**Background**

Our customers sell small indoor aircraft to beginners. They want a mini quadcopter with a forward-looking Wi-Fi camera and a robot figure that rides on it and can be played with by itself. The maker is a toy moulder with its own small presses and toolroom. Its moulds can have at most two side actions, and its assembly line does no soldering.

**Goals**

- Carry the 4 g figure.
- Fly for 0.08 hours in lively flight at an average of 15 W, from a 3.7 V supply.
- At full throttle on 3.7 V, lift at least 1.3 times the all-up weight.
- Fly level into a flat wall, from any side, without a blade touching it. Survive this at 2 m/s.
- Let the user change the battery, the propellers and the parts that take the knocks without tools.
- The figure stands at least 45 mm tall and comes off by hand. Its arms swing at least 70° forward and back, its head turns all the way round, and both stay where they are put.
- Send live pictures to a phone and save them on a memory card.

**Constraints**

- Volume: 100,000 a year.
- Size: at most 155 x 155 mm over everything that sticks out, and at most 40 mm high without the figure.
- Mass: at most 60 g with the figure.
- Use: dry rooms, 10 to 35 °C.
- The figure must fit building-block toys, which have 4.8 mm studs at 8 mm pitch, and its hands must hold their 3.2 mm bars.
- The memory card is a microSD, 11 mm wide and 1 mm thick.
- Charging is by our existing USB lead, which takes a keyed two-pin plug with pins at 2.0 mm.

The designer's answer:

## What the rotors must lift

I estimate 49 g with the figure. The pieces could add up to 53 g, so I size the drives for that: 13.3 g a rotor in hover. At the 60 g limit, 1.3 times the weight is 78 g, or 19.5 g a rotor.

Lively flight uses 15 W x 0.08 h = 1.2 Wh. At 3.7 V that is 324 mAh, so I take a 350 mAh pouch cell. A 300 mAh cell holds 1.11 Wh and would last only 0.074 h.

A wall at 2 m/s puts ½ x 0.053 x 2² = 0.11 J into whatever touches first. That is far harder on the frame than flying: full thrust is only about 0.22 N a rotor.

## Fitting four propellers into 155 mm

The propellers are 55 mm across, on shafts 69 mm apart crosswise and 68 mm lengthwise. The outer edge of the guard lies 34.6 mm from each shaft, 7.1 mm beyond the blade tips. This makes the craft 138.2 x 137.2 mm.

| Choice | Taken | Alternative | Why it loses |
|---|---|---|---|
| Propeller | 55 mm | 65 mm | With the same gaps it needs 65 + 13 + 65 + 14.2 = 157 mm |
| | | 45 mm | Ideal power rises by 55/45, or 22%. Lively flight then takes about 18 W, and the cell lasts 0.07 h |
| Body | Cell under the board, 28 mm wide | Cell beside the board | 20 + 24.6 mm makes a body about 45 mm wide, and more of it blocks the air below the propellers |
| Guards | Open hoops that clip on | Closed rings | The extra half of each band adds about 1.7 g in all, on sides that a flat wall cannot reach |
| Motor mounting | Trapped between two shells | Pushed into closed tubes | The leads would have to be threaded through the arms |

## Direct drive

Each propeller is pressed on the 1 mm shaft of a 7 x 20 mm coreless brushed motor. At 12,000 rpm a volt, the motor gives 60/(2π x 12,000) = 0.8 mN·m an ampere, after 0.1 A of idle current. I estimate 18.5 g of thrust for each mN·m.

| State | Thrust a rotor | Torque | Current |
|---|---|---|---|
| Hover at 53 g | 13.3 g | 0.72 mN·m | 1.0 A |
| Motor's rating | – | 0.80 mN·m | 1.1 A |
| Full throttle, fresh cell | 22 g | 1.19 mN·m | 1.6 A |

At 60 g, hovering would need 0.81 mN·m, just over the rating, so the craft should stay under 58 g. Lively flight averages about 1.27 A, 15% over the rating, so a motor rated for that must replace this one before release. The motor's own bushes carry the shaft. While all rotors turn, the motors and the electronics draw 4 x 1.6 + 0.26 = 6.7 A at most, and the 25 C cell can give 8.75 A. On a fresh cell, a blocked motor draws up to 4.2 V / 1 ohm = 4.2 A.

## A body built in layers

From the ground up:

- The video module lies at 5.2 mm.
- The cell holder starts at 7.7 mm. Its bay takes the cell up to 16.9 mm.
- An insulating film lies at 17.1 mm.
- The flight board lies at 18.6 mm. Its motor sockets end about 0.5 mm under the deck.
- The deck is at 25 mm, and the propeller hubs end at 34.5 mm.

The cell slides in from the tail, so no door is needed. A sprung tongue snaps up behind it.

The seam between the shells runs along the arms and round the motor pods. The lower shell is an open tray for all the electrics, and no lead crosses the seam when the upper shell goes on. Each motor stands on a ledge in its cup, where three ribs grip it. The cap above centres it and leaves 0.1 mm of end play, so the motor stays in even if the ribs relax.

## Guards that meet the wall first

Each guard joins two hoops and clips over two pods. The blade tips turn nearly 3 mm above the band, but a level craft still meets a flat wall with the band first. The guards are polypropylene, which bends and recovers where ABS would sooner crack.

## A figure that is also a building-block toy

Two 4.8 mm studs on the deck fit the hollow legs. The figure is 52.8 mm tall. Ribs in the torso and head grip the pivots, to hold the arms and head by friction. The arms swing 80° each way. Even hanging straight down, the hands stay above the propeller hubs.

## Pieces and processes

At 100,000 a year, moulds suit every solid plastic piece. Most shapes are drawn straight, and only the lower shell needs side actions, for the lens hole and the card slot.

| Pieces | Material | Process | What it asks of the shape |
|---|---|---|---|
| Two shells | Blend of polycarbonate and ABS, for the heat of the motors | Injection moulding | Draft, and walls of mostly 0.9 to 1.35 mm, which need an easy-flowing grade |
| Cell holder, lens bezel | ABS | Injection moulding | Draft, and walls of mostly 0.9 to 1.35 mm |
| Legs, torso, arms, head and trim | ABS, which bonds well | Injection moulding | Torso and head split through their pivot holes |
| Two guards, four propellers | PP | Injection moulding | Blunt blade edges, 0.55 mm, so that they fill |
| Four feet | Rubber | Compression moulding | A barb that strips out of the mould |
| Flight board | FR4 | Etched, placed and reflowed | Four layers, 0.8 mm thick |
| Insulator | PET | Die cutting | Rounded corners |
| Barometer foam, camera pad | Foam | Die cutting | Flat pads |

Motors, cell, camera, video module, switch, plugs, sockets and ten 1.4 x 4 mm screws are bought.

## Leads and power

Each pair of motor leads climbs a groove in its pod, passes a slotted rib in the arm and ends in a plug. All four motor sockets have the supply on pin 1, so a swapped plug does no electrical harm. The motor then answers the wrong channel, which a hover test finds.

The cell's lead hangs in a loop behind the tail. Its plug comes out by hand and takes the charging lead. The slide switch is rated at 0.3 A and carries only the electronics: 0.26 A at 3.7 V, but 0.8 W / 3 V + 0.04 A = 0.31 A on a nearly empty cell. That is just over its rating, so a stronger switch has to take its place. Motor current bypasses it, and with the switch off, resistors hold the motor transistors off.

## Assembly and service

1. Fit the feet, camera, video module, cell holder and film in the lower shell.
2. Screw down the flight board, push in the motors and plug in the leads.
3. Put on the upper shell and drive four screws from below.
4. Slide in the cell, clip on the guards and press on the propellers.
5. Bond the figure together and press it on the studs.

The cell is unplugged and drawn out of the tail with nothing else removed. The propellers are meant to pull off by hand, and two of them must come off before a guard can be lifted.

## Check against the brief

| Target | Verdict |
|---|---|
| 4 g figure | Met by estimate: included in the 53 g |
| 0.08 h at 15 W, 3.7 V | To be tested: 1.2 of 1.295 Wh leaves only 7% for ageing |
| Lift of 1.3 times the weight at 3.7 V | To be tested: estimated at 4 x 19.5 / 53 = 1.5 |
| No blade touches a flat wall | To be tested: the band stands 7.1 mm beyond the tips, but it bends in a knock |
| Wall at 2 m/s | To be tested |
| Changes without tools | To be tested: nothing needs a tool, but the pull on propellers and guards is not yet known |
| Figure at least 45 mm tall | Met: 52.8 mm |
| Figure comes off by hand | To be tested: about 15 N estimated |
| Arms 70° each way, head all round | Met: 80°, and the neck has no stop |
| Arms and head stay put | To be tested |
| Live pictures and card | Met by the video module |
| 155 x 155 mm, 40 mm high | Met: 138.2 x 137.2 mm, 34.5 mm |
| 60 g | Met by estimate: 49 g, at most 53 g |
| 10 to 35 °C | Not shown: the motors are estimated at up to 125 °C, and the shells soften from about 120 °C, so cooler motors or more air are needed. At 10 °C the cell gives less; if a test there uses up its 7% reserve, it must be larger |
| Studs, bars, card, charging plug | Sizes met; the grip on studs and bars is to be tested |
| 100,000 a year, two side actions, no soldering on the line | Met: moulded pieces, two slides in one mould, leads on plugs, boards soldered beforehand |

These weak spots stay open, and the first two hold up the release until they pass their tests:

- The guards leave gaps at nose and tail, where a table leg can reach the blades. So can a finger, there and from above, and a blocked motor turns up to 4.2 V x 4.2 A = 17.6 W into heat. The controller therefore cuts all four motors when one is blocked. It reads each motor's current across a 0.02 ohm resistor on the flight board: at full throttle a blocked motor draws 4.2 A and a turning one 1.6 A, and at hover throttle about 2.3 A and 1.0 A. It waits 0.2 s, to let a motor start, and in that time 17.6 x 0.2 = 3.5 J goes into the motor. A blade that is struck but turns on may not trip it. The limit and the delay have to be tested on a table leg and a dummy finger, and so does what such a glancing blow can do. If either does harm, the guards must close the gaps and cover the blades.
- A hovering motor turns over 1 W into heat inside its pod. I estimate 65 to 85 °C in a room at 35 °C, a rise of 30 to 50 °C. Lively flight takes 15 W where hover takes 3 A x 3.7 V = 11 W, and the electronics have 1 W of each. That leaves 14/4 = 3.5 W a motor, or about 1.27 A at 2.76 V, against 1.0 A in hover. The winding's heat goes with the square of the current, so the rise grows by 1.27² = 1.6, and the motor reaches 83 to 115 °C. Copper resists more as it warms, about 12% more at 125 °C than at 85 °C, which brings the upper figure to about 125 °C: the new motor must waste less heat, or the pods need more air. Ordinary ABS softens from about 90 °C, so both shells are a blend of ABS with much polycarbonate, which softens from about 120 °C but fills thin walls less easily. A lively flight in a warm room must confirm this, and also show that the pods don't burn fingers that change a propeller; if they do, they need more cooling air.
- The legs grip the studs by only 0.03 mm, so this fit must be tuned in the mould.
- The cell's loop of lead can snag. The tail needs a clip to hold it, which isn't in the model yet.

design.py (build123d, millimetres) builds the pieces and their assembly, and ends with product, the parts list, where each made piece names the folder of its shop programs. Its other words: bodies: what moves as one, the first standing still; joins: how the copies of a body hold; joints: a tree, each at 0 in the pose drawn; holds_by: the pair that keeps a setting, or hand, or load; cables: drawn only; order: each copy with the way it comes from, and how far; show: about six seconds of the product at work; yearly: how many are made in a year; spec: the ratings, loads, sizes and flows of such a product; drives: what moves each axis; tools: tool points with their payload; balances: it walks, flies, swims or balances. Part 1 of 2:

FILE: design.py
import math
from functools import cache

from build123d import *

# The nose points to -y; the craft's left is +x. Outlines are given for the rear left quarter and mirrored.

WALL, DRAFT = 0.9, 1
BOTTOM = (Align.CENTER, Align.CENTER, Align.MIN)

# Rotors: side, end, hand of the propeller (1 anticlockwise from above), angle of its blades
ROTOR_X, ROTOR_Y = 34.5, 34
ROTORS = {"front right": (-1, -1, 1, -45), "rear left": (1, 1, 1, -43), "front left": (1, -1, -1, 51), "rear right": (-1, 1, -1, 45)}
MOTOR_D, MOTOR_L, MOTOR_Z, END_CAP_H = 7, 20, 3, 1.3
SHAFT_D, SHAFT_L = 1, 6.5
MOTOR_TOP = MOTOR_Z + MOTOR_L
TIGHT = 0.04  # interference of a plain push fit, on the diameter
CRUSH, RIB_GAP = 0.09, 0.12  # crush ribs bite this much, and the bore between them is this much over
MOTOR_END_PLAY = 0.1  # between the can and the shoulder of its cap
RPM_PER_VOLT, MOTOR_OHMS, IDLE_AMPS, RATED_AMPS, PEAK_AMPS, TOP_RPM = 12000, 1, 0.1, 1.1, 1.6, 20500  # the winding

# Propeller. Blade rows: radius, leading edge, trailing edge, pitch angle, thickness
HUB_D, HUB_Z, HUB_H, BLADE_Z, CONING = 3.9, 23.5, 11, 30.1, 1.6
BLADE = [(1, 1.5, -1.5, 36, 1.2), (4, 2.4, -2.5, 29, 1.05), (9, 3.3, -3.9, 21, 0.95), (15, 3.7, -4.4, 16, 0.9), (21, 3.5, -4.1, 14, 0.85), (26, 3, -3.4, 13, 0.85), (27.5, 2.5, -3.1, 13, 0.85)]
CAMBER, BLADE_EDGE, TIP_R = 0.05, 0.55, 2  # blunt edges, so that the blades fill

# Airframe: the roof and the seam between the shells are level in the middle and fall toward the pods
DECK_Z, RIDGE_X, ROOF_FALL, DECK_WALL = 25, 8.5, 0.29, 1.35
SEAM_Z, SEAM_X, POD_SEAM_Z, POD_SEAM_X = 16.7, 10.3, 13.2, 29.5
BELLY_Z, FLANK_X, HULL_Y, TAIL_Y, NOSE_Y = 4, 14, 19, 23, -30
TRANSOM_Y = 24.9  # the belly runs on past the latch of the cell, and shields it
ARM_OUTER, ARM_INNER, ARM_LEAN = [(POD_SEAM_X, 34.3), (SEAM_X, 25)], [(FLANK_X, 18.5), (POD_SEAM_X, 30.2)], 2.5
ARM_UNDERSIDE, ARM_ROOT_R = [(9.2, 5), (10.9, 11.8), (28.6, 9.6), (31, 7.2)], 4
PANEL_LINE, WAIST_LINE, PANEL_LINE_W, PANEL_LINE_H = [(0, -4.8), (7.3, -4.8), (13.8, -8.7)], [(9.6, 1.2), (13, 0)], 0.6, 0.3
DISH_RIM, DISH_FLOOR, DISH_H = [(0, 4.5), (RIDGE_X, 4.5), (10.8, 17.4), (0, 12.3)], [(0, 7), (7.3, 7.5)], 0.45
NOSE_TOP_Z, NOSE_FACET = 24.3, [(0, -29.6, 21), (10, -25, 20.5), (0, -25.8, 24.3)]
CHIN_CORNER, BELLY_CORNER = (8.8, -23.4), (13, -17.5)
STUD_D, STUD_PITCH, STUD_H, STUD_BORE = 4.8, 8, 2, 2.8  # building-block studs, 4.8 at 8 pitch

# Trusses: inner edge from the waist to the pod, and the windows along it
TRUSSES = {1: ([(13.3, 0), (33.1, 30)], [(3, 16), (23.5, 31.5)]), -1: ([(13.8, -7.8), (32.3, -30)], [(3, 11), (16, 25)])}
RAIL_W, RAIL_H, SILL_W, SILL_H = 1.35, 1.8, 1.1, 1.5

# Pods
CAP_R, CAP_TOP, CAP_HOLE_D, CUP_R, CUP_Z, BORE_R = 4.55, 24, 4.8, 4.75, 1.3, 3.68
CAP_SEAT_H, CUP_SEAT_H, CUP_RIB_ANGLES = 2.4, 2.9, (15, 150, 240)
FLANGE_R, FLANGE_H = 5.45, 1
VENT_W, VENT_V, VENT_Z, VENT_ANGLES = 3, 3.1, 22.6, (-60, 60, 180)
WINDOW_W, WINDOW_Z, WINDOW_ANGLES = 4.6, 6.4, {-1: 90, 1: -60}
KEY_ANGLE, KEY_W, KEY_R = 226, 1.1, 5.3
LEAD_ANGLE, LOBE_D = 197, 5
GROOVE_W, GROOVE_R, COMB_X, COMB_LEAD_Z = 1.4, 4.75, 21.5, 12.9  # the way of the motor leads
POD_SCREW, POD_BOSS_R, POD_BOSS_Z = (30.6, 29), 1.7, 17.5
FOOT_D, FOOT_STEM_D, FOOT_HEAD_D = 6.2, 2.6, 3.2  # stem and head

# Guard: sections are (radius from the motor, z), but the fin's is (distance along the truss from the waist, z)
BAND_LOW, BAND_HIGH, BAND_T, BAND_FROM, BAND_TO = (32.6, 23), (34.6, 27), 1.1, -66, 109
BRIDGE_X, BRIDGE_T = 51.2, 1.6
COLLAR_Z, COLLAR_TOP, COLLAR_T, COLLAR_FROM, COLLAR_TO, COLLAR_LIP_TO, COLLAR_LIP_Z = 14.3, 23.6, 0.9, -90, 170, 212, 19.4
COLLAR_SPRING = 0.09  # the open collar is sprung this much wider by its pod
SPOKE_ANGLES, SPOKE_T, SPOKE_BLEND = (-30, 79), 1.5, 2
SPOKE_TOP, SPOKE_TOP_R = [(4, 22.9), (10.7, 20.9), (24.5, 25.1), (34, 25.4)], 16
SPOKE_UNDER, SPOKE_UNDER_R = [(4, COLLAR_Z), (8, COLLAR_Z), (17.5, 19.6), (25, 22.1), (34, 23.2)], 10
FIN, FIN_U, FIN_T = [(37.4, 15.2), (25, 15.2), (25.1, 16.5), (26.6, 18.2), (32, 18.4), (34.2, 19.6), (35.6, 22.5), (37.4, 22.5)], 1.65, 0.95
LATCH_ANGLE, LATCH_ARC, LATCH_Z, LATCH_REACH, LATCH_PLAY, LATCH_SLOPE = 25, 50, 18.6, 0.55, 0.05, 22

# Camera: the lens looks a little down
LENS_AT, LENS_TILT, BEZEL_D, BEZEL_PROUD, BROW_Z = (0, -25.4, 8.9), 14, 6.2, 0.6, 15.3
CAMERA_W, CAMERA_T, BARREL_D, BEZEL_FLANGE_D = 6.4, 2.8, 4.2, 7.4
PAD_T, PAD_FITTED = 1, 0.7  # foam behind the camera, squeezed by 30%
CARD_Y, CARD_Z, CARD_W, CARD_H = 1.6, 6.6, 11.4, 1.4  # takes a microSD card, 11 x 1
VIDEO_W, VIDEO_L, VIDEO_Y, VIDEO_Z = 23.4, 27, -1.5, 5.2

# Cell and its holder. The bay takes a pouch 37.5 to 38.5 long and 7 to 8.1 thick
CELL_L, CELL_W, CELL_T, CELL_Y = 38, 20, 7.5, -17.8
SIDE_PLAY, END_PLAY, SWELL = 0.25, 0.35, 0.6
PULL_TAB_X, PULL_TAB = -6.5, (5, 8, 0.2)
HOLDER_Z, HOLDER_SCREW, HOLDER_PEG, PEG_D = 7.7, (8.3, -19.6), (10.2, 14.1), 1.8
LIP_YS, LIP_L, LIP_REACH, LIP_LEAD = (-14.5, 16), 4.6, 1.3, (2.2, 1.1)  # front edges, level length, reach, lead-in
TONGUE_W, TONGUE_Y, BARB_H, BARB_FLAT, BARB_RAMP = 14, 10, 1.8, 0.5, 35
TRAY_WALL, BACKING_H = 1.1, 5
CELL_Z, BAY_X, BAY_FRONT, BAY_END = HOLDER_Z + TRAY_WALL, CELL_W / 2 + SIDE_PLAY, CELL_Y - END_PLAY, CELL_Y + CELL_L + END_PLAY
LIP_Z = CELL_Z + CELL_T + SWELL
FILM_Z, FILM_W, FILM_T, FILM_R = LIP_Z + 0.2, 22.6, 0.2, 0.5
HATCH_W, HATCH_Z, SILL_Z = 18.4, 23.5, 5.2

# Flight board and its sockets: place of the mouth, width, depth, height
BOARD_W, BOARD_FRONT, BOARD_REAR, BOARD_T, BOARD_Z, BOARD_CORNER = 24.6, -21.4, 22.3, 0.8, 18.6, 2.2
BOARD_SCREWS, BOARD_HOLE_D, BOARD_EAR = (HOLDER_SCREW, (13.5, 21.8)), 1.6, 1.6  # in the holder and in the lower shell
BOARD_DOWEL, DOWEL_D, DOWEL_HOLE_D, ANTENNA_PAD = (10.6, 17.5), 1.2, 1.35, (10.9, -5)
BOARD_TOP = BOARD_Z + BOARD_T
MOTOR_SOCKET_AT, MOTOR_SOCKET, SOLDER_TABS, MOTOR_PIN_PITCH = (7.7, 13), (4.25, 4.2, 3.4), (7.65, 1.8, 0.25), 1.25  # Molex PicoBlade
VIDEO_SOCKET_Y, VIDEO_SOCKET = -20.4, (6, 4.25, 2.9)  # JST SH, four pins at 1.0 pitch
CELL_MOUTH, CELL_SOCKET, CELL_PLUG_GRIP = (2.7, 22.5), (5.8, 6, 3.8), 4.6  # two pins at 2.0 pitch; all of the grip stands out of the tail
SWITCH_FACE, SWITCH, SLIDER, SLIDER_TRAVEL = (-5.1, 22.8), (9, 3.6, 3.5), (1.5, 2, 1.5), 2.5  # C&K JS, right angle
PLUG_GRIP, LEAD_D, CELL_LEAD_D, THIN_LEAD_D = 1.6, 0.6, 1.3, 0.5  # 28, 22 and 32 AWG
BAROMETER_AT, FOAM_W, FOAM_T, FOAM_R = (0, 8.6), 4.6, 4, 0.8
SCREW_D, SCREW_L, PILOT_D, CLEAR_D, BOSS_D = 1.4, 4, 1.15, 1.6, 3.2

# Figure
FIGURE_Y, LEG_X, LEG_GAP, LEG_D, TOE, TOE_H, CROTCH_Z, HIP_Z = 0.4, 7.5, 1, 6.6, 1.1, 3.2, 38.8, 43.2
LEG_PARTING = DECK_Z + TOE_H - 0.6
HIP_PEG_X, HIP_PEG_D, HIP_PEG_H = 3.4, 2.6, 2.2
STUD_BITE = 0.03  # the soles clutch the studs with about 15 N
TORSO_X, TORSO_D, TORSO_TOP, NECK_D, NECK_Z = 7.4, 7.2, 58.2, 6, 61.6
CHEST_BEVEL, WAIST_BEVEL, NECK_R = 0.6, 0.3, 0.7
SHOULDER_X, SHOULDER_Z, SHOULDER_R, SHOULDER_L = 7.2, 56.6, 3.3, 8.2
PIVOT_Z, ARM_R, ARM_T, HAND_AT, HAND_D, HAND_W, ARM_SWING = 53, 2, 3.6, (4.7, -10.2), 5.6, 3.6, 80
GRIP_D, GRIP_MOUTH = 3.1, 2.8  # clips on a building-block bar, 3.2
PIVOT_D, PIVOT_HEAD_D, NECK_PEG_D, NECK_HEAD_D = 3.6, 4.4, 3.8, 4.8
HEAD_W, HEAD_H, HEAD_D, HEAD_R, HEAD_CROWN = 17.8, 11.2, 9, 3.2, 0.7
VISOR_W, VISOR_H, VISOR_UP, VISOR_SINK = 12, 7.8, 6.1, 0.7
EAR_D, EAR_H, EAR_UP, ANTENNA_D, ANTENNA_H, TRIM_PEG_D = 3.8, 1, 4.8, 4.9, 5, 1.8
EAR_X, HEAD_WALL, TORSO_WALL = HEAD_W / 2 - 0.05, 1.15, 1.1
NECK_TOP = NECK_Z + HEAD_WALL + 1.25
PIN_D, PIN_H, DOWEL_BOSS_D = 1.2, 1.6, 3.3
TORSO_PINS, HEAD_PINS = [(0, 47.5), (0, 54)], [(-4.2, 5.6), (4.2, 5.6)]
RIGHT_ARM_RAISED, HEAD_TURN = 68, 11


def tan(degrees):
    return math.tan(math.radians(degrees))


def polar(r, degrees):
    return r * math.cos(math.radians(degrees)), r * math.sin(math.radians(degrees))


def seam_z(x):
    return SEAM_Z - (SEAM_Z - POD_SEAM_Z) * min(max((abs(x) - SEAM_X) / (POD_SEAM_X - SEAM_X), 0), 1)


def roof_z(x):
    return DECK_Z - ROOF_FALL * max(abs(x) - RIDGE_X, 0)


def turned(profile, arc=360, start=0):
    """A profile of (radius, z) turned about z."""
    with BuildPart() as body:
        with BuildSketch(Plane.XZ.rotated((0, 0, start))):
            with BuildLine():
                Polyline(*profile, close=True)
            make_face()
        revolve(axis=Axis.Z, revolution_arc=arc)
    return body.part


def post(d, z0, z1, draft=DRAFT):
    """A round post or core pin, d across at z0, that narrows toward z1."""
    return turned([(0, z0), (d / 2, z0), (d / 2 - abs(z1 - z0) * tan(draft), z1), (0, z1)])


def pad(outline, z0, z1, draft=DRAFT):
    """An outline of (x, y) at z0 that narrows toward z1."""
    with BuildPart() as body:
        with BuildSketch(Plane.XY.offset(z0)):
            with BuildLine():
                Polyline(*outline, close=True)
            make_face()
        extrude(amount=abs(z1 - z0), dir=(0, 0, math.copysign(1, z1 - z0)), taper=draft)
    return body.part


def rib(x0, x1, y0, y1, z0, z1, draft=DRAFT):
    """A block that has these sizes at z0 and narrows toward z1."""
    lean, (x0, x1), (y0, y1) = abs(z1 - z0) * tan(draft), sorted((x0, x1)), sorted((y0, y1))
    with BuildPart() as body:
        ConvexPolyhedron([(x, y, z) for z, less in ((z0, 0), (z1, lean)) for x in (x0 + less, x1 - less) for y in (y0 + less, y1 - less)])
    return body.part


def across(profile, plane, length, both=True):
    """A profile drawn on a plane and run along its normal."""
    with BuildPart() as body:
        with BuildSketch(plane):
            with BuildLine():
                Polyline(*profile, close=True)
            make_face()
        extrude(amount=length, dir=plane.z_dir, both=both)
    return body.part


def crush_ribs(d, z0, z1, bite=CRUSH, angles=(45, 135, 225, 315), lead=0.4):
    """Flats in a bore, with a lead-in at z0, that bite on a pin d across."""
    r = (d - bite) / 2
    flat = across([(r + 0.2, z0), (r + 0.2, z1), (r, z1), (r, z0 + math.copysign(lead, z1 - z0))], Plane.XZ, d / 4)
    return [Rot(0, 0, a) * flat for a in angles]


def friction_bore(d, z0, z1):
    with BuildPart() as bore:
        add(post(d + RIB_GAP, z0, z1, 0))
        add(crush_ribs(d, z0 - 1, z1), mode=Mode.SUBTRACT)
    return bore.part


def paired(shape, plane=Plane.YZ):
    return [shape, shape.mirror(plane)]


def on_pod(shape, end):
    """A feature drawn about the axis of the rear left pod, on both pods of that end."""
    placed = Pos(ROTOR_X, ROTOR_Y) * shape
    return paired(placed if end > 0 else placed.mirror(Plane.XZ))


def on_pods(shape):
    return on_pod(shape, 1) + on_pod(shape, -1)


def facet(a, b, c):
    """The plane through three corners, which run anticlockwise seen from outside."""
    a, b, c = Vector(a), Vector(b), Vector(c)
    return Plane(a, z_dir=(b - a).cross(c - a))


def flank(a, b, lean):
    """A wall that stands on the seam from a to b with the body on its left, and leans in as it rises."""
    a, b = Vector(*a, seam_z(a[0])), Vector(*b, seam_z(b[0]))
    return facet(a, b, a + Vector(0, 0, 1) + Vector(a.Y - b.Y, b.X - a.X).normalized() * tan(lean))


def limit(x=0, y=0, z=0, way=(0, 0, 1)):
    return Plane((x, y, z), z_dir=way)


def faceted(planes, inset=0, symmetric=False):
    """The body behind all these planes, each moved in by the inset."""
    if symmetric:
        planes = planes + [Plane((-p.origin.X, p.origin.Y, p.origin.Z), z_dir=(-p.z_dir.X, p.z_dir.Y, p.z_dir.Z)) for p in planes if abs(p.z_dir.X) > 1e-6]
    with BuildPart() as body:
        with Locations((0, 0, 14)):
            Box(100, 100, 26)
        for plane in planes:
            split(bisect_by=plane.offset(-inset), keep=Keep.BOTTOM)
    return body.part


@cache
def below(height, lift=0):
    """All that lies under the roof or the seam, raised by lift."""
    knees = (RIDGE_X,) if height is roof_z else (SEAM_X, POD_SEAM_X)
    half = [(x, height(x) + lift) for x in (*knees, 70)]
    return across([(70, -20), (-70, -20), *[(-x, z) for x, z in reversed(half)], *half], Plane.XZ, 70)


def arm_cell(lean, inset):
    return faceted([flank(*ARM_OUTER, lean), flank(*ARM_INNER, lean), limit(x=ROTOR_X - 1, way=(1, 0, 0)), limit(x=-3, way=(-1, 0, 0))], inset)


def quartered(shape):
    return paired(shape) + paired(shape.mirror(Plane.XZ))


@cache
def upper_skin(inset=0):
    """Deck, arms, nose and tail above the seam; with an inset, the room inside them."""
    with BuildPart() as skin:
        add(faceted([flank((FLANK_X, -HULL_Y), (FLANK_X, HULL_Y), 4), limit(y=HULL_Y + 2, way=(0, 1, 0)), limit(y=-HULL_Y - 2, way=(0, -1, 0))], inset, True))
        add(quartered(arm_cell(ARM_LEAN, inset)))
        add(faceted([flank((SEAM_X, TAIL_Y), (0, TAIL_Y), 10), limit(x=SEAM_X, way=(1, 0, 0)), limit(way=(0, -1, 0))], inset, True))
        add(below(roof_z, -inset), mode=Mode.INTERSECT)
        add(faceted([flank((0, NOSE_Y), (SEAM_X, -ARM_OUTER[1][1]), 4), facet(*NOSE_FACET), limit(z=NOSE_TOP_Z), limit(x=SEAM_X, way=(1, 0, 0)), limit(y=-10, way=(0, 1, 0))], inset, True))
    return skin.part


def deck_details():
    """The panel lines in front of the figure and beside it, and the faceted dish behind it."""
    on_roof = lambda points, up=0: [(x, y, roof_z(x) + up) for x, y in points]
    with BuildPart() as dish:
        ConvexPolyhedron(on_roof(DISH_RIM) + on_roof(DISH_RIM, 1) + on_roof(DISH_FLOOR, -DISH_H))
    strips = [line + [(x, y - PANEL_LINE_W) for x, y in reversed(line)] for line in (PANEL_LINE, WAIST_LINE)]
    return paired(dish.part) + [groove for strip in strips for groove in paired(pad(strip, DECK_Z + 1, SEAM_Z, 0) - below(roof_z, -PANEL_LINE_H))]


@cache
def upper_room():
    """The hollow of the upper shell: the deck is thicker where it carries the figure"""
    with BuildPart() as room:
        add(upper_skin(WALL))
        add(rib(-FLANK_X, FLANK_X, PANEL_LINE[-1][1] - 1.5, DISH_RIM[2][1], DECK_Z, SEAM_Z, 0) - below(roof_z, -DECK_WALL), mode=Mode.SUBTRACT)
    return room.part


def lens_plane():
    """On the camera face, looking out along the lens."""
    return Plane(LENS_AT, x_dir=(1, 0, 0), z_dir=(0, *polar(-1, LENS_TILT)))


def prow():
    return facet((0, NOSE_Y, SEAM_Z), (*CHIN_CORNER, BELLY_Z), (SEAM_X, -ARM_OUTER[1][1], SEAM_Z))


def cheek():
    return facet((*CHIN_CORNER, BELLY_Z), (*BELLY_CORNER, BELLY_Z), (SEAM_X, -ARM_OUTER[1][1] + 0.4, SEAM_Z))


@cache
def lower_skin(inset=0):
    """Belly and arm floors below the seam; with an inset, the room inside them."""
    with BuildPart() as arch:
        with BuildSketch(Plane.XZ):
            with BuildLine():
                Polyline(*ARM_UNDERSIDE, (40, ARM_UNDERSIDE[-1][1]), (40, 30), (-10, 30), (-10, ARM_UNDERSIDE[0][1]), close=True)
            make_face()
            fillet(vertices().filter_by(lambda v: abs(v.X - ARM_UNDERSIDE[1][0]) < 0.01), ARM_ROOT_R)
            fillet(vertices().filter_by(lambda v: abs(v.X - ARM_UNDERSIDE[2][0]) < 0.01), ARM_ROOT_R / 2)
            if inset:
                offset(amount=-inset, kind=Kind.INTERSECTION)
        extrude(amount=50, both=True)
        add(arm_cell(-ARM_LEAN, inset), mode=Mode.INTERSECT)
    with BuildPart() as skin:
        add(faceted([flank((FLANK_X, -HULL_Y), (FLANK_X, HULL_Y), -4.5), flank((FLANK_X, HULL_Y + 1), (SEAM_X, TAIL_Y + 1.5), -3), flank((SEAM_X, TRANSOM_Y), (0, TRANSOM_Y), -2),
                     prow(), cheek(), lens_plane(), limit(z=BELLY_Z, way=(0, 0, -1))], inset, True))
        add(quartered(arch.part))
        if not inset:
            add(faceted([prow(), cheek(), facet((0, NOSE_Y, SEAM_Z - 0.6), (0, LENS_AT[1] - 1.6, BROW_Z), (1, LENS_AT[1] - 1.6, BROW_Z)), limit(y=-20, way=(0, 1, 0))], 0, True))
    return skin.part


def truss_plane(end):
    """Across the truss at its root: x runs outward, y up at the front and down at the rear, and z along it toward the pod."""
    root, tip = (Vector(*p) for p in TRUSSES[end][0])
    way = (tip - root).normalized()
    return Plane(root, x_dir=Vector(way.Y, -way.X) * end, z_dir=way)


def truss_length(end):
    return math.dist(*TRUSSES[end][0])


def truss_bar(end, section, s0=-4, s1=None):
    """A section of (outward, z) run along the truss."""
    plane, s1 = truss_plane(end), s1 or truss_length(end) + 1.5
    return across([(u, z * plane.y_dir.Z) for u, z in section], plane.offset(s0), s1 - s0, both=False)


def rail_section():
    """From the truss's inner face to the plane on which the mould's halves shut off in its windows."""
    lean = (DECK_Z - POD_SEAM_Z + 1) * tan(DRAFT)
    return [(-lean, POD_SEAM_Z - 1), (RAIL_W + lean, POD_SEAM_Z - 1), (RAIL_W, DECK_Z), (0, DECK_Z)]


def truss_opening(end):
    """The room under the rail, from the first window to the last."""
    windows, plane = TRUSSES[end][1], truss_plane(end)
    jambs = Plane(plane.origin, x_dir=plane.z_dir, z_dir=(0, 0, 1)).location * rib(windows[0][0], windows[1][1], -3, 3, POD_SEAM_Z - 1, DECK_Z)
    return truss_bar(end, rail_section()) & jambs & below(roof_z, -RAIL_H)


def truss(end):
    """Top rail, sill and the leaning web between them; the sill lies outboard of the rail, so that the windows need no slide"""
    windows, (_, foot, head, _) = TRUSSES[end][1], rail_section()
    sill = [foot, (foot[0] + SILL_W, foot[1]), (head[0] + SILL_W, head[1]), head]
    web = [(RAIL_W + 0.05, POD_SEAM_Z), (RAIL_W + 1.1, POD_SEAM_Z), (1.25, DECK_Z - 2), (0.2, DECK_Z - 2)]
    with BuildPart() as frame:
        add(truss_bar(end, rail_section()) & below(roof_z))
        add(truss_opening(end), mode=Mode.SUBTRACT)
        add(truss_bar(end, sill) & below(seam_z, SILL_H))
        for s0, s1 in ((-4, windows[0][0]), (windows[0][1], windows[1][0])):
            add(truss_bar(end, web, s0, s1) & below(roof_z, -RAIL_H / 2))
        # Rail and sill stop short of the guard's collar, which seats on the pod's flange
        add(rib(ROTOR_X - 0.4, ROTOR_X + 2 * FLANGE_R, -2 * ROTOR_Y, 2 * ROTOR_Y, DECK_Z, COLLAR_Z), mode=Mode.SUBTRACT)
    return frame.part


def cap_r(z):
    return CAP_R - (z - COLLAR_Z) * tan(0.6)


def catch_face(inward, play=0):
    """A point of the guard's catch, which slopes so that it takes up tolerance and lets go under a firm pull"""
    return cap_r(LATCH_Z) - inward, LATCH_Z - play - inward * tan(LATCH_SLOPE)


def latch_slot():
    """The slot under the collar into which its barb snaps"""
    half = polar(CAP_R, LATCH_ARC / 2)[1] + 0.35
    reach = turned([(0, POD_SEAM_Z - 1), (CAP_R + 0.05, POD_SEAM_Z - 1), catch_face(-0.02), catch_face(1.5), (0, catch_face(1.5)[1])])
    return Rot(0, 0, LATCH_ANGLE) * rib(2, FLANGE_R, -half, half, POD_SEAM_Z - 1, LATCH_Z + 0.5) & reach


def cap_bore():
    """The motor's room in the cap: a lead-in, a loose length, flats that centre the can and let it go, its shoulder, and the hole for the hub"""
    shoulder = MOTOR_TOP + MOTOR_END_PLAY
    with BuildPart() as bore:
        add(turned([(0, POD_SEAM_Z - 1), (BORE_R + 0.3, POD_SEAM_Z - 1), (BORE_R + 0.3, POD_SEAM_Z), (BORE_R, POD_SEAM_Z + 0.5), ((MOTOR_D + RIB_GAP) / 2 - 0.01, shoulder),
                    (CAP_HOLE_D / 2, shoulder), (CAP_HOLE_D / 2 - 0.02, CAP_TOP), (0, CAP_TOP)]))
        add(crush_ribs(MOTOR_D, shoulder - CAP_SEAT_H - 0.4, shoulder, bite=0), mode=Mode.SUBTRACT)
    return bore.part


def cup_bore():
    """The motor's room in the cup: a lead-in, the ribs that grip the can, the ledge it stands on, the well for its leads, and the groove they climb"""
    with BuildPart() as bore:
        add(turned([(0, CUP_Z + WALL), (2.6, CUP_Z + WALL), (2.65, MOTOR_Z), (BORE_R - 0.14, MOTOR_Z), (BORE_R, POD_SEAM_Z - 0.5), (BORE_R + 0.3, POD_SEAM_Z), (BORE_R + 0.3, POD_SEAM_Z + 1), (0, POD_SEAM_Z + 1)]))
        add(crush_ribs(MOTOR_D, MOTOR_Z + CUP_SEAT_H + 0.4, MOTOR_Z, angles=CUP_RIB_ANGLES), mode=Mode.SUBTRACT)
        add(Rot(0, 0, LEAD_ANGLE) * rib(0, GROOVE_R + 0.1, -GROOVE_W / 2 - 0.1, GROOVE_W / 2 + 0.1, POD_SEAM_Z + 1, CUP_Z + WALL, 0.55))
    return bore.part


def pod_screw_at():
    return Pos(POD_SCREW[0] - ROTOR_X, POD_SCREW[1] - ROTOR_Y)


def pod_pilot():
    return pod_screw_at() * post(PILOT_D, POD_SEAM_Z, POD_SEAM_Z + SCREW_L - FLANGE_H + 0.55, 0.55)


def hatch():
    """The opening in the tail for the cell's plug and the switch, and below it the lintel, bevelled to let the cell in"""
    with BuildPart() as opening:
        add(rib(-HATCH_W / 2, HATCH_W / 2, HULL_Y - 3, TRANSOM_Y + 2, SEAM_Z - 1, HATCH_Z, 2))
        add(across([(TAIL_Y - 1, SEAM_Z - 1), (TAIL_Y - 1, LIP_Z), (TAIL_Y, LIP_Z), (TRANSOM_Y + 1, LIP_Z + 1), (TRANSOM_Y + 1, SEAM_Z - 1)], Plane.YZ, BAY_X + 0.5))
    return opening.part


def both_sides(x, y):
    return [Pos(k * x, y) for k in (1, -1)]


def stud_places():
    return [Pos(k * STUD_PITCH / 2, 0) for k in (1, -1)]


@cache
def make_upper_shell():
    with BuildPart() as cap:
        add(turned([(0, POD_SEAM_Z), (FLANGE_R, POD_SEAM_Z), (FLANGE_R - 0.05, COLLAR_Z), (CAP_R, COLLAR_Z), (cap_r(CAP_TOP), CAP_TOP), (0, CAP_TOP)]))
        fillet(cap.edges().filter_by(GeomType.CIRCLE).sort_by(Axis.Z)[-1], 0.3)
        add(Rot(0, 0, KEY_ANGLE) * rib(BORE_R, KEY_R + 0.1, -KEY_W / 2 - 0.1, KEY_W / 2 + 0.1, POD_SEAM_Z, CAP_TOP - 0.4, 0.6))
        add(pod_screw_at() * post(2 * POD_BOSS_R, POD_SEAM_Z, POD_BOSS_Z))
        boss = pod_screw_at().position
        add(Plane((0, 0, 0), x_dir=boss, z_dir=(0, 0, 1)).location * rib(BORE_R, boss.length, -POD_BOSS_R + 0.1, POD_BOSS_R - 0.1, POD_SEAM_Z, POD_BOSS_Z))  # joins the boss fully to the cap
        add([Rot(0, 0, a) * rib(VENT_V, CAP_R + 1, -VENT_W / 2, VENT_W / 2, CAP_TOP + 0.1, VENT_Z, 3) for a in VENT_ANGLES] + [latch_slot()], mode=Mode.SUBTRACT)
    with BuildPart() as shell:
        add(upper_skin())
        add(paired(truss(1)) + paired(truss(-1)))
        add(deck_details(), mode=Mode.SUBTRACT)
        add(below(seam_z), mode=Mode.SUBTRACT)
        add(on_pods(cap.part))
        add(upper_room(), mode=Mode.SUBTRACT)
        add(on_pods(cap_bore()) + on_pods(pod_pilot()) + [hatch()], mode=Mode.SUBTRACT)
        # Hollow studs for the figure
        stud = turned([(STUD_BORE / 2, DECK_Z), (STUD_D / 2, DECK_Z), (STUD_D / 2, DECK_Z + STUD_H - 0.2), (STUD_D / 2 - 0.2, DECK_Z + STUD_H), (STUD_BORE / 2 + 0.05, DECK_Z + STUD_H)])
        add([place * stud for place in stud_places()])
    return shell.part


def window(end):
    """The slot up the outside of a cup that opens its window without a slide"""
    return Rot(0, 0, WINDOW_ANGLES[end]) * rib(1.5, CUP_R + 2, -WINDOW_W / 2 - 0.1, WINDOW_W / 2 + 0.1, CUP_Z - 0.5, WINDOW_Z, 1) - turned([(0, 0), (BORE_R - 0.18, 0), (BORE_R - 0.14, MOTOR_Z), (0, MOTOR_Z)])


def board_pilots(at):
    return [place * post(PILOT_D, BOARD_Z, BOARD_TOP - SCREW_L - 0.8, 0.55) for place in both_sides(*at)]


def board_boss():
    """In the root of a rear arm, for a screw of the flight board"""
    return Pos(*BOARD_SCREWS[1]) * post(BOSS_D + 0.1, BELLY_Z, BOARD_Z, 0.55)


def arm_frame(x):
    """On the middle line of the rear left arm at x, with its own x running out to the pod."""
    middle = lambda x: sum(a[1] + (b[1] - a[1]) * (x - a[0]) / (b[0] - a[0]) for a, b in (ARM_OUTER, ARM_INNER)) / 2
    return Plane((x, middle(x), 0), x_dir=(1, middle(x + 1) - middle(x), 0), z_dir=(0, 0, 1))


def comb():
    """A rib across the arm, whose slot pinches the motor's leads down and clear of the seam"""
    with BuildPart() as wall:
        add(rib(-0.6, 0.6, -4, 4, BELLY_Z, seam_z(COMB_X) - 0.5, 0.55))
        add(across([(k * y, z) for k in (1, -1) for y, z in ((LEAD_D - 0.03, COMB_LEAD_Z - 1), (LEAD_D + 0.03, COMB_LEAD_Z + 0.8), (LEAD_D + 1, COMB_LEAD_Z + 2))[::k]], Plane.YZ, 1), mode=Mode.SUBTRACT)
    return arm_frame(COMB_X).location * wall.part


@cache
def lower_room():
    """The hollow of the lower shell, round the combs, the bosses for holder and board, and the blocks for the holder's pegs"""
    (x, y), (peg_x, peg_y) = BOARD_SCREWS[1], HOLDER_PEG
    with BuildPart() as room:
        add(lower_skin(WALL))
        add(quartered(comb()) + paired(board_boss()), mode=Mode.SUBTRACT)
        add(paired(rib(x - 0.4, x + 3, y - 2.8, y + 0.4, BELLY_Z, seam_z(x + 3) - 0.3, 0.55)), mode=Mode.SUBTRACT)
        add(paired(Pos(*HOLDER_SCREW) * post(BOSS_D + 2 * WALL + 0.1, BELLY_Z, HOLDER_Z)), mode=Mode.SUBTRACT)
        add(paired(rib(peg_x - PEG_D / 2 - WALL - 0.1, FLANK_X, peg_y - PEG_D / 2 - WALL - 0.1, peg_y + PEG_D / 2 + WALL + 0.1, BELLY_Z, HOLDER_Z)), mode=Mode.SUBTRACT)
    return room.part


def peg_sockets():
    return paired(Pos(*HOLDER_PEG) * post(PEG_D + 0.15, HOLDER_Z, BELLY_Z + WALL))


def cell_door():
    """The opening in the tail through which the cell slides"""
    return rib(-BAY_X - 0.5, BAY_X + 0.5, HULL_Y, TRANSOM_Y + 4, SEAM_Z + 1, SILL_Z, 1)


def card_slot():
    with BuildPart() as slot:
        with BuildSketch(Plane.YZ.offset(FLANK_X + 1)), Locations((CARD_Y, CARD_Z)):
            Rectangle(CARD_W + 0.1, CARD_H + 0.1)
        extrude(amount=-3, taper=1)
    return slot.part


def lens_hole():
    """Flared, so that a level slide can form it."""
    return lens_plane().location * post(BEZEL_D + 0.2, -WALL, 0, -LENS_TILT - 1)


def belly_vents():
    """Cooling slots under the video module"""
    return [rib(-5, 5, y - 0.7, y + 0.7, BELLY_Z + WALL, BELLY_Z, 3) for y in (VIDEO_Y + 3.5 * k for k in range(-2, 3))]


@cache
def make_lower_shell():
    floor = BELLY_Z + WALL
    with BuildPart() as cup:
        add(turned([(0, CUP_Z), (CUP_R - 0.12, CUP_Z), (CUP_R, POD_SEAM_Z - FLANGE_H - 0.6), (FLANGE_R - 0.05, POD_SEAM_Z - FLANGE_H), (FLANGE_R, POD_SEAM_Z), (0, POD_SEAM_Z)]))
        fillet(cup.edges().filter_by(GeomType.CIRCLE).sort_by(Axis.Z)[0], 0.4)
        add(Pos(*polar(GROOVE_R + WALL + 0.2 - LOBE_D / 2, LEAD_ANGLE)) * post(LOBE_D, POD_SEAM_Z, CUP_Z + 0.4, 0.55))
        add(pod_screw_at() * post(2 * POD_BOSS_R + 0.3, POD_SEAM_Z, POD_SEAM_Z - FLANGE_H))
        add(pod_screw_at() * post(BOSS_D - 0.1, CUP_Z, POD_SEAM_Z - FLANGE_H, 0.6), mode=Mode.SUBTRACT)
        add(pod_screw_at() * post(CLEAR_D, POD_SEAM_Z, CUP_Z, 0), mode=Mode.SUBTRACT)
    with BuildPart() as shell:
        add(lower_skin())
        add(below(seam_z), mode=Mode.INTERSECT)
        add(on_pods(cup.part))
        add(lower_room(), mode=Mode.SUBTRACT)
        add(on_pods(cup_bore()) + on_pods(post(FOOT_STEM_D, CUP_Z + WALL, CUP_Z, 0)) + on_pod(window(1), 1) + on_pod(window(-1), -1), mode=Mode.SUBTRACT)
        add([place * step for place in both_sides(*HOLDER_SCREW) for step in (post(BOSS_D, BELLY_Z, HOLDER_Z - WALL), post(CLEAR_D, HOLDER_Z, BELLY_Z, 0))], mode=Mode.SUBTRACT)
        add([cell_door(), card_slot(), lens_hole(), *belly_vents()], mode=Mode.SUBTRACT)
        add(paired(board_boss().split(Plane.XY.offset(POD_SEAM_Z), Keep.TOP)))
        add(board_pilots(BOARD_SCREWS[1]) + peg_sockets(), mode=Mode.SUBTRACT)
        # Rails under the video module
        add(paired(rib(7, 8.2, VIDEO_Y - VIDEO_L / 2 + 1, VIDEO_Y + VIDEO_L / 2 - 1, floor, VIDEO_Z)))
        # Ribs up the flanks end in tongues that locate the upper shell
        inside, seam = FLANK_X - WALL - 0.1, seam_z(FLANK_X)
        tongue = [(VIDEO_W / 2 + 0.15, floor - 0.3), (inside - 0.5, floor - 0.3), (inside + 0.4, seam - 0.3), (inside, seam - 0.3), (inside - 0.1, seam + 1), (inside - 0.4, seam + 1.4), (VIDEO_W / 2 + 0.4, seam + 1.4)]
        for y in (-10.5, 10.5):
            add(paired(across(tongue, Plane.XZ.offset(-y), 1) & rib(0, 2 * FLANK_X, y - 0.55, y + 0.55, BELLY_Z, SEAM_Z + 2, 0.55)))
    return shell.part


def camera_back(behind=0):
    return lens_plane().offset(-2 * WALL - CAMERA_T - behind)


def holder_pilots():
    return paired(Pos(*HOLDER_SCREW) * post(PILOT_D, HOLDER_Z, HOLDER_Z + SCREW_L + 0.3, 0.55))


def lip_windows():
    """The room under each lip and its lead-in; the rear pair also flares the walls at the mouth of the bay."""
    (lead, rise), x0, x1, windows = LIP_LEAD, BAY_X - LIP_REACH - 0.4, BAY_X + 0.21, []
    for y in LIP_YS:
        start, knee, end = y - 0.5, y + LIP_L, y + LIP_L + lead + 0.5
        if end < BAY_END:
            outline = [(x0, start), (x1, start), (x1, end), (x0, end)]
        else:
            outline = [(TONGUE_W / 2 + 0.5, start), (x1, start), (x1, BAY_END - 2), (x1 + 0.55, BAY_END - 0.1), (FLANK_X, BAY_END - 0.1), (FLANK_X, end), (TONGUE_W / 2 + 0.5, end)]
        under_lip = [(start - 1, 0), (end + 1, 0), (end + 1, LIP_Z + rise), (knee + lead, LIP_Z + rise), (knee, LIP_Z), (start - 1, LIP_Z)]
        windows += paired(pad(outline, HOLDER_Z - 1, BOARD_Z, 0.6) & across(under_lip, Plane.YZ, 2 * FLANK_X))
    return windows


def tongue_slots():
    return paired(rib(TONGUE_W / 2, TONGUE_W / 2 + 1.1, TONGUE_Y, BAY_END + 1, HOLDER_Z, CELL_Z))


@cache
def make_cell_holder():
    """Tray between the video module and the flight board. It backs the camera and carries the board, whose rear screws hold its tail down on its pegs"""
    outer, tip = BAY_X + TRAY_WALL + 0.2, BAY_END + BARB_FLAT + (BARB_H + 0.2) / tan(BARB_RAMP)
    with BuildPart() as holder:
        add(rib(-outer, outer, BAY_FRONT - TRAY_WALL - 0.1, BAY_END + 0.4, HOLDER_Z, FILM_Z, 0.6))
        chamfer(holder.edges().filter_by(lambda e: e.center().Y < BAY_FRONT and HOLDER_Z + 1 < e.center().Z < FILM_Z - 1), 0.7)
        add(paired(Pos(*HOLDER_SCREW) * post(BOSS_D + 0.1, HOLDER_Z, BOARD_Z, 0.6)))
        # Two ribs press the pad on the back of the camera, and two cheeks flank it
        add(paired(rib(CAMERA_W / 2 + 0.05, CAMERA_W / 2 + 1.3, BAY_FRONT - 4, BAY_FRONT - 0.3, HOLDER_Z, HOLDER_Z + BACKING_H, 0.6)))
        for x in (-1.4, 1.4):
            add(rib(x - 0.62, x + 0.62, LENS_AT[1], BAY_FRONT - 0.3, HOLDER_Z, HOLDER_Z + BACKING_H, 0.6).split(camera_back(PAD_FITTED), Keep.BOTTOM))
        add(rib(-BAY_X - 0.1, BAY_X + 0.1, BAY_FRONT - 0.1, BAY_END + 5, BOARD_Z, CELL_Z, 0.6), mode=Mode.SUBTRACT)
        # Lips lead the cell in and keep it down, and the board rests on them; a window under each lets the core reach it
        for y in LIP_YS:
            add(paired(rib(BAY_X - LIP_REACH, outer - (LIP_Z - HOLDER_Z) * tan(0.6), y, y + LIP_L + LIP_LEAD[0], LIP_Z, BOARD_Z, 0.6)))
        add(lip_windows(), mode=Mode.SUBTRACT)
        add(paired(Pos(*BOARD_DOWEL) * turned([(0, BOARD_Z), (DOWEL_D / 2, BOARD_Z), (DOWEL_D / 2 - 0.02, BOARD_TOP), (DOWEL_D / 2 - 0.25, BOARD_TOP + 0.4), (0, BOARD_TOP + 0.4)])))
        # The sprung tongue: its barb snaps up behind the cell
        add(tongue_slots(), mode=Mode.SUBTRACT)
        add(across([(BAY_END - 1, HOLDER_Z), (tip, HOLDER_Z), (tip, CELL_Z - 0.2), (BAY_END + BARB_FLAT, CELL_Z + BARB_H), (BAY_END + 0.03, CELL_Z + BARB_H), (BAY_END, CELL_Z), (BAY_END - 1, CELL_Z)], Plane.YZ, TONGUE_W / 2))
        add([rib(-6.5, 6.5, y, y + 6.5, CELL_Z, HOLDER_Z) for y in (CELL_Y + 3, CELL_Y + 12)], mode=Mode.SUBTRACT)
        add(paired(Pos(*HOLDER_PEG) * post(PEG_D, HOLDER_Z, HOLDER_Z - 2, 3)))
        add(holder_pilots() + board_pilots(HOLDER_SCREW), mode=Mode.SUBTRACT)
    return holder.part


def collar_bore():
    return turned([(0, COLLAR_Z - 1), (CAP_R + 0.25, COLLAR_Z - 1), (CAP_R + 0.25, COLLAR_Z), (cap_r(COLLAR_Z + 0.5) - COLLAR_SPRING / 2, COLLAR_Z + 0.5), (cap_r(COLLAR_TOP) - COLLAR_SPRING / 2, COLLAR_TOP), (0, COLLAR_TOP)])


def arm_notch():
    """Where the end of the collar steps over the arm."""
    return Rot(0, 0, COLLAR_TO) * rib(0, CAP_R + 2, 0, CAP_R + 1, COLLAR_Z - 1, COLLAR_LIP_Z)


def over_barb():
    """The steel that comes down the collar's bore to form the catch of its barb."""
    r = cap_r(LATCH_Z)
    return turned([catch_face(LATCH_REACH + 0.2, LATCH_PLAY), catch_face(-0.02, LATCH_PLAY), (r + 0.1, COLLAR_TOP + 0.5), (r - LATCH_REACH - 0.6, COLLAR_TOP + 0.5)], LATCH_ARC + 4, LATCH_ANGLE - LATCH_ARC / 2 - 2)


def fin_plane():
    """Along the outer side of the rear left truss, about the pod's axis."""
    truss_at = truss_plane(1)
    return Plane(truss_at.origin + truss_at.x_dir * FIN_U - Vector(ROTOR_X, ROTOR_Y), x_dir=truss_at.z_dir, z_dir=truss_at.x_dir)


def spoke_plan():
    """A spoke seen from above: it thins upward, and blends into the collar."""
    with BuildPart() as plan:
        for z in (COLLAR_Z - 0.5, BAND_HIGH[1]):
            half = SPOKE_T / 2 - (z - COLLAR_Z + 0.5) * tan(0.9)
            root = math.sqrt((cap_r(z) + COLLAR_T - 0.1 + SPOKE_BLEND) ** 2 - (half + SPOKE_BLEND) ** 2)
            with BuildSketch(Plane.XY.offset(z)):
                Rectangle(2 * BAND_HIGH[0], 2 * half, align=(Align.MIN, Align.CENTER))
                Polygon((0, 0), (root, -half - SPOKE_BLEND), (root, half + SPOKE_BLEND), align=None)
                with Locations((root, half + SPOKE_BLEND), (root, -half - SPOKE_BLEND)):
                    Circle(SPOKE_BLEND, mode=Mode.SUBTRACT)
        loft(ruled=True)
    return plan.part


@cache
def make_guard():
    """Two open hoops, each on a collar with two spokes and a fin, bridged at the waist."""
    (low_r, low_z), (high_r, high_z) = BAND_LOW, BAND_HIGH
    with BuildPart() as spoke:
        with BuildSketch(Plane.XZ):
            with BuildLine():
                FilletPolyline(*SPOKE_TOP, radius=SPOKE_TOP_R)
                FilletPolyline(*SPOKE_UNDER, radius=SPOKE_UNDER_R)
                Line(SPOKE_TOP[0], SPOKE_UNDER[0])
                Line(SPOKE_TOP[-1], SPOKE_UNDER[-1])
            make_face()
        extrude(amount=SPOKE_T + SPOKE_BLEND, both=True)
        add(spoke_plan(), mode=Mode.INTERSECT)
        add(turned([(0, 0), (low_r - BAND_T / 2, 0), (low_r - BAND_T / 2, low_z), (high_r - BAND_T / 2, high_z), (0, high_z)]), mode=Mode.INTERSECT)
    with BuildPart() as hoop:
        add(turned([(low_r - BAND_T, low_z), BAND_LOW, BAND_HIGH, (high_r - BAND_T, high_z)], BAND_TO - BAND_FROM, BAND_FROM))
        # The top edge sweeps down to both tips
        for angle, way, run in ((BAND_TO, -1, 11), (BAND_FROM, 1, 3.6)):
            with BuildSketch(Plane((0, 0, 0), x_dir=polar(1, angle + 90), z_dir=polar(1, angle)).offset(low_r - 5)):
                with BuildLine():
                    edge = FilletPolyline((-way * 0.5, low_z + 0.7), (way * 1.8, high_z - 1.2), (way * run, high_z + 0.1), radius=run / 2)
                    Polyline(edge @ 1, (way * run, high_z + 1), (-way * 0.5, high_z + 1), edge @ 0)
                make_face()
            extrude(amount=10, dir=polar(1, angle), mode=Mode.SUBTRACT)
        add([Rot(0, 0, a) * spoke.part for a in SPOKE_ANGLES])
        add(turned([(1, COLLAR_Z), (CAP_R + COLLAR_T, COLLAR_Z), (cap_r(COLLAR_TOP) + COLLAR_T, COLLAR_TOP), (1, COLLAR_TOP)], COLLAR_LIP_TO - COLLAR_FROM, COLLAR_FROM))
        add(arm_notch(), mode=Mode.SUBTRACT)
        add(across(FIN, fin_plane(), FIN_T, both=False) & fin_plane().location * Rot(-90, 0, 0) * rib(0, 2 * FIN[0][0], -FIN_T, 0, FIN[0][1], COLLAR_TOP, 0.6))
        add([collar_bore(), over_barb()], mode=Mode.SUBTRACT)
        root, tip = catch_face(-0.2, LATCH_PLAY), catch_face(LATCH_REACH, LATCH_PLAY)
        add(turned([(root[0], tip[1] - 2), (tip[0], tip[1] - 0.4), tip, root], LATCH_ARC, LATCH_ANGLE - LATCH_ARC / 2))
    with BuildPart() as bridge:
        add(rib(BRIDGE_X - BRIDGE_T / 2, BRIDGE_X + BRIDGE_T / 2, -9, 9, high_z, low_z + 0.3))
        inside = turned([(0, low_z - 1), (low_r - BAND_T / 2, low_z - 1), (low_r - BAND_T / 2, low_z), (high_r - BAND_T / 2, high_z), (0, high_z)])
        add([Pos(ROTOR_X, k * ROTOR_Y) * inside for k in (1, -1)], mode=Mode.SUBTRACT)
    with BuildPart() as guard:
        add(paired(Pos(ROTOR_X, ROTOR_Y) * hoop.part, Plane.XZ) + [bridge.part])
    return guard.part

def camber_line(row, side, span=1):
    """Three points across the blade at one row: side 1 its back, -1 its face, 0 midway."""
    r, lead, trail, pitch, thick = row
    middle, half = (lead + trail) / 2, (lead - trail) / 2
    rise = lambda t: r * tan(CONING) + (middle + t * half) * tan(pitch) + 2 * CAMBER * half * (1 - t * t)
    return [(r, middle + t * half, rise(t) + side * (BLADE_EDGE if t else thick) / 2) for t in (span, 0, -span)]


@cache
def make_propeller_a():
    """Two blades on a tall hub, turning anticlockwise; z = 0 is the root of the blades."""
    low, bore = HUB_Z - BLADE_Z, (SHAFT_D - TIGHT) / 2
    sections = []
    for row in BLADE:
        back, face = camber_line(row, 1), camber_line(row, -1)
        with BuildLine() as section:
            ThreePointArc(*back)
            Line(back[2], face[2])
            ThreePointArc(*face[::-1])
            Line(face[0], back[0])
        sections.append(Face(section.wire()))
    with BuildPart() as blade:
        loft(sections)
        # Both corners of the tip are rounded
        radius, lead, trail = BLADE[-1][:3]
        with BuildSketch(), Locations((radius + 0.05, (lead + trail) / 2)):
            Rectangle(2 * TIP_R, 2 * (lead - trail))
            RectangleRounded(3 * TIP_R, lead - trail + 1.3, TIP_R, align=(Align.MAX, Align.CENTER), mode=Mode.SUBTRACT)
        extrude(amount=HUB_H, both=True, mode=Mode.SUBTRACT)
    with BuildPart() as prop:
        add(turned([(0, low), (HUB_D / 2 - 0.1, low), (HUB_D / 2, 0), (HUB_D / 2 - 0.06, low + HUB_H), (0, low + HUB_H)]))
        fillet(prop.edges().filter_by(GeomType.CIRCLE).sort_by(Axis.Z)[-1], 0.4)
        with PolarLocations(0, 2):
            add(blade.part)
        tip = MOTOR_TOP + SHAFT_L - BLADE_Z
        add(turned([(0, low), (bore + 0.3, low), (bore, low + 0.5), (bore, tip), (0, tip)]), mode=Mode.SUBTRACT)
        add(post(1.3, low + HUB_H, low + HUB_H - 2.5, 3), mode=Mode.SUBTRACT)
    return prop.part


@cache
def make_propeller_b():
    with BuildPart() as prop:
        mirror(make_propeller_a(), about=Plane.XZ)
    return prop.part


@cache
def make_foot():
    """A pad with a barbed stem that snaps through the cup's floor."""
    floor = CUP_Z + WALL
    with BuildPart() as foot:
        add(turned([(0, 0), (FOOT_D / 2, 0), (FOOT_D / 2 + 0.05, CUP_Z), (FOOT_STEM_D / 2, CUP_Z), (FOOT_STEM_D / 2, floor), (FOOT_HEAD_D / 2, floor), (FOOT_HEAD_D / 2, floor + 0.25), (1, floor + 0.7), (0, floor + 0.7)]))
        fillet(foot.edges().filter_by(GeomType.CIRCLE).sort_by(Axis.Z)[0], 0.5)
    return foot.part


@cache
def make_lens_bezel():
    """z = 0 is the camera face of the shell; the flange lies behind the wall."""
    r, bore = BEZEL_D / 2, (BARREL_D - TIGHT) / 2
    with BuildPart() as bezel:
        add(turned([(0.7, BEZEL_PROUD - 0.5), (1.1, BEZEL_PROUD - 0.2), (r - 0.9, BEZEL_PROUD - 0.2), (r - 0.7, BEZEL_PROUD), (r - 0.35, BEZEL_PROUD), (r, BEZEL_PROUD - 0.4), (r, -WALL), (BEZEL_FLANGE_D / 2, -WALL),
                    (BEZEL_FLANGE_D / 2 + 0.03, -2 * WALL), (bore + 0.2, -2 * WALL), (bore, -2 * WALL + 0.2), (bore, -0.5), (0.75, -0.5)]))
    return bezel.part


def leg_cores():
    """Each leg is hollow; ribs in its mouth grip a stud"""
    r = (STUD_D + RIB_GAP) / 2
    with BuildPart() as core:
        add(turned([(0, DECK_Z), (r + 0.12, DECK_Z), (r, DECK_Z + 0.2), (r - 0.02, DECK_Z + STUD_H + 0.3), (r - 0.43, DECK_Z + TOE_H), (r - 0.63, HIP_Z - 1.2), (0, HIP_Z - 1.2)]))
        add(crush_ribs(STUD_D, DECK_Z - 0.05, DECK_Z + TOE_H, STUD_BITE), mode=Mode.SUBTRACT)
    return [place * core.part for place in stud_places()]


@cache
def make_legs():
    """Both legs and the hip, in one moulding that parts at the top of the toes."""
    toe_z, front, back = DECK_Z + TOE_H, FIGURE_Y - LEG_D / 2, FIGURE_Y + LEG_D / 2
    with BuildPart() as toes:
        add(rib(-LEG_X + 0.3, LEG_X - 0.3, front - TOE, FIGURE_Y, toe_z, DECK_Z, 0.6))
        fillet(toes.edges().filter_by(lambda e: e.center().Y < front and e.center().Z > DECK_Z + 1), 0.6)
    with BuildPart() as legs:
        for z, less in ((DECK_Z, 0.07), (LEG_PARTING, 0), (HIP_Z, 0.34)):
            with BuildSketch(Plane.XY.offset(z)), Locations((0, FIGURE_Y)):
                RectangleRounded(2 * LEG_X - less, LEG_D - less, 1.5 - less / 2)
        loft(ruled=True)
        chamfer(legs.edges().group_by(Axis.Z)[-1], WAIST_BEVEL)
        add(toes.part)
        add(leg_gap(), mode=Mode.SUBTRACT)
        add(leg_cores() + [rib(-1.1, 1.1, FIGURE_Y - 1.9, FIGURE_Y + 1.9, HIP_Z, CROTCH_Z + 1.2)], mode=Mode.SUBTRACT)
        add(paired(Pos(HIP_PEG_X, FIGURE_Y) * post(HIP_PEG_D, HIP_Z, HIP_Z + HIP_PEG_H)))
    return legs.part


def leg_gap():
    return rib(-LEG_GAP / 2 - 0.14, LEG_GAP / 2 + 0.14, -LEG_D, LEG_D, DECK_Z - 0.5, CROTCH_Z, 0.55)


def dowels(places, depth, male):
    """Bosses that stand on the inside of a half and reach the joint, with pins or holes"""
    with BuildPart() as bosses:
        for x, y in places:
            add(Pos(x, y) * post(DOWEL_BOSS_D - 1.2 * male, depth, 0))
            if male:
                add(Pos(x, y) * post(PIN_D, 0, -PIN_H, 2))
            else:
                add(Pos(x, y) * post(PIN_D + 0.06, 0, depth - 0.1, 0.6), mode=Mode.SUBTRACT)
    return bosses.part


def arm_relief():
    """The hollow under a shoulder in which the arm swings; its ends stop the arm."""
    r = ARM_R + 0.15
    rim = polar(r, ARM_SWING)
    with BuildPart() as relief:
        with BuildSketch(Plane((TORSO_X, PIVOT_Z, 0), x_dir=(0, 0, 1), z_dir=(-1, 0, 0))):
            with BuildLine():
                end = Vector(*rim) + Vector(*polar(4, ARM_SWING - 90))
                ThreePointArc((-rim[0], rim[1]), (0, r), rim)
                Polyline(rim, end, (end.X, -5), (-rim[0], -5), (-rim[0], rim[1]))
            make_face()
        extrude(amount=5, dir=(1, 0, 0))
    return relief.part


def torso_room():
    with BuildPart() as room:
        with BuildSketch(), Locations((0, (HIP_Z + TORSO_TOP) / 2)):
            RectangleRounded(2 * (TORSO_X - TORSO_WALL), TORSO_TOP - HIP_Z - 2 * TORSO_WALL, 0.5)
        extrude(amount=TORSO_D / 2 - TORSO_WALL, taper=DRAFT)
        chamfer(room.edges().group_by(Axis.Z)[-1], 0.4)
        add(paired(Pos(SHOULDER_X, SHOULDER_Z + 0.8) * post(2.4, 0, SHOULDER_L / 2 - 1.5, 3)))
    return room.part


def torso_half(male):
    """Lies on its joint face: x across, y up, z outward."""
    upright = Rot(-90, 0, 0)
    with BuildPart() as shoulder:
        with BuildSketch(Plane.XZ):
            with BuildLine():
                face = SHOULDER_L / 2
                Polyline((0, face - 0.1), (0, 0), (SHOULDER_R, 0))
                ThreePointArc((SHOULDER_R, 0), (SHOULDER_R - 0.2, face / 2), (SHOULDER_R - 0.7, face - 0.2))
                Polyline((SHOULDER_R - 0.7, face - 0.2), (SHOULDER_R - 0.9, face), (1.9, face), (1.7, face - 0.4))
                Polyline((1.7, face - 0.4), (1, face - 0.1), (0, face - 0.1))
            make_face()
        revolve(axis=Axis.Z)
    with BuildPart() as neck:
        add(turned([(0, TORSO_TOP - CHEST_BEVEL), (NECK_D / 2, TORSO_TOP - CHEST_BEVEL), (NECK_D / 2, NECK_Z), (0, NECK_Z)], 180, 180))
        fillet(neck.edges().filter_by(GeomType.CIRCLE).sort_by(Axis.Z)[-1], NECK_R)
    with BuildPart() as half:
        add(rib(-TORSO_X, TORSO_X, HIP_Z, TORSO_TOP, 0, TORSO_D / 2, 0.6))
        fillet(half.edges().group_by(Axis.Z)[-1].filter_by(Axis.Y), 1.6)
        chamfer(half.faces().sort_by(Axis.Y)[0].edges().filter_by(lambda e: e.center().Z > 0.1), WAIST_BEVEL)
        split(bisect_by=Plane((0, TORSO_TOP - CHEST_BEVEL, TORSO_D / 2), z_dir=(0, 1, 1)), keep=Keep.BOTTOM)
        add(paired(Pos(SHOULDER_X, SHOULDER_Z) * shoulder.part))
        add(upright * neck.part)
        peg_end = NECK_TOP - 1
        add(upright * turned([(0, NECK_Z), (NECK_PEG_D / 2, NECK_Z), (NECK_PEG_D / 2, peg_end), (NECK_HEAD_D / 2, peg_end), (NECK_HEAD_D / 2, NECK_TOP), (0, NECK_TOP)], 180, 180))
        add(torso_room(), mode=Mode.SUBTRACT)
        add(paired(arm_relief()), mode=Mode.SUBTRACT)
        add(torso_seats(), mode=Mode.SUBTRACT)
        add(dowels(TORSO_PINS, TORSO_D / 2 - TORSO_WALL + 0.1, male))
    return half.part


def torso_seats():
    """Half holes for the arms' pivots and the hip's pegs, and the core of the neck"""
    upright = Rot(-90, 0, 0)
    return [Pos(0, PIVOT_Z) * Rot(0, 90, 0) * friction_bore(PIVOT_D, -TORSO_X - 0.5, TORSO_X + 0.5), *paired(Pos(HIP_PEG_X, 0) * upright * post(HIP_PEG_D + 0.06, HIP_Z, HIP_Z + 2, 0)), upright * post(NECK_D - 2.4, TORSO_TOP - 2, NECK_Z - 1.1, 0)]


@cache
def make_torso_front():
    return torso_half(True)


@cache
def make_torso_back():
    return torso_half(False)
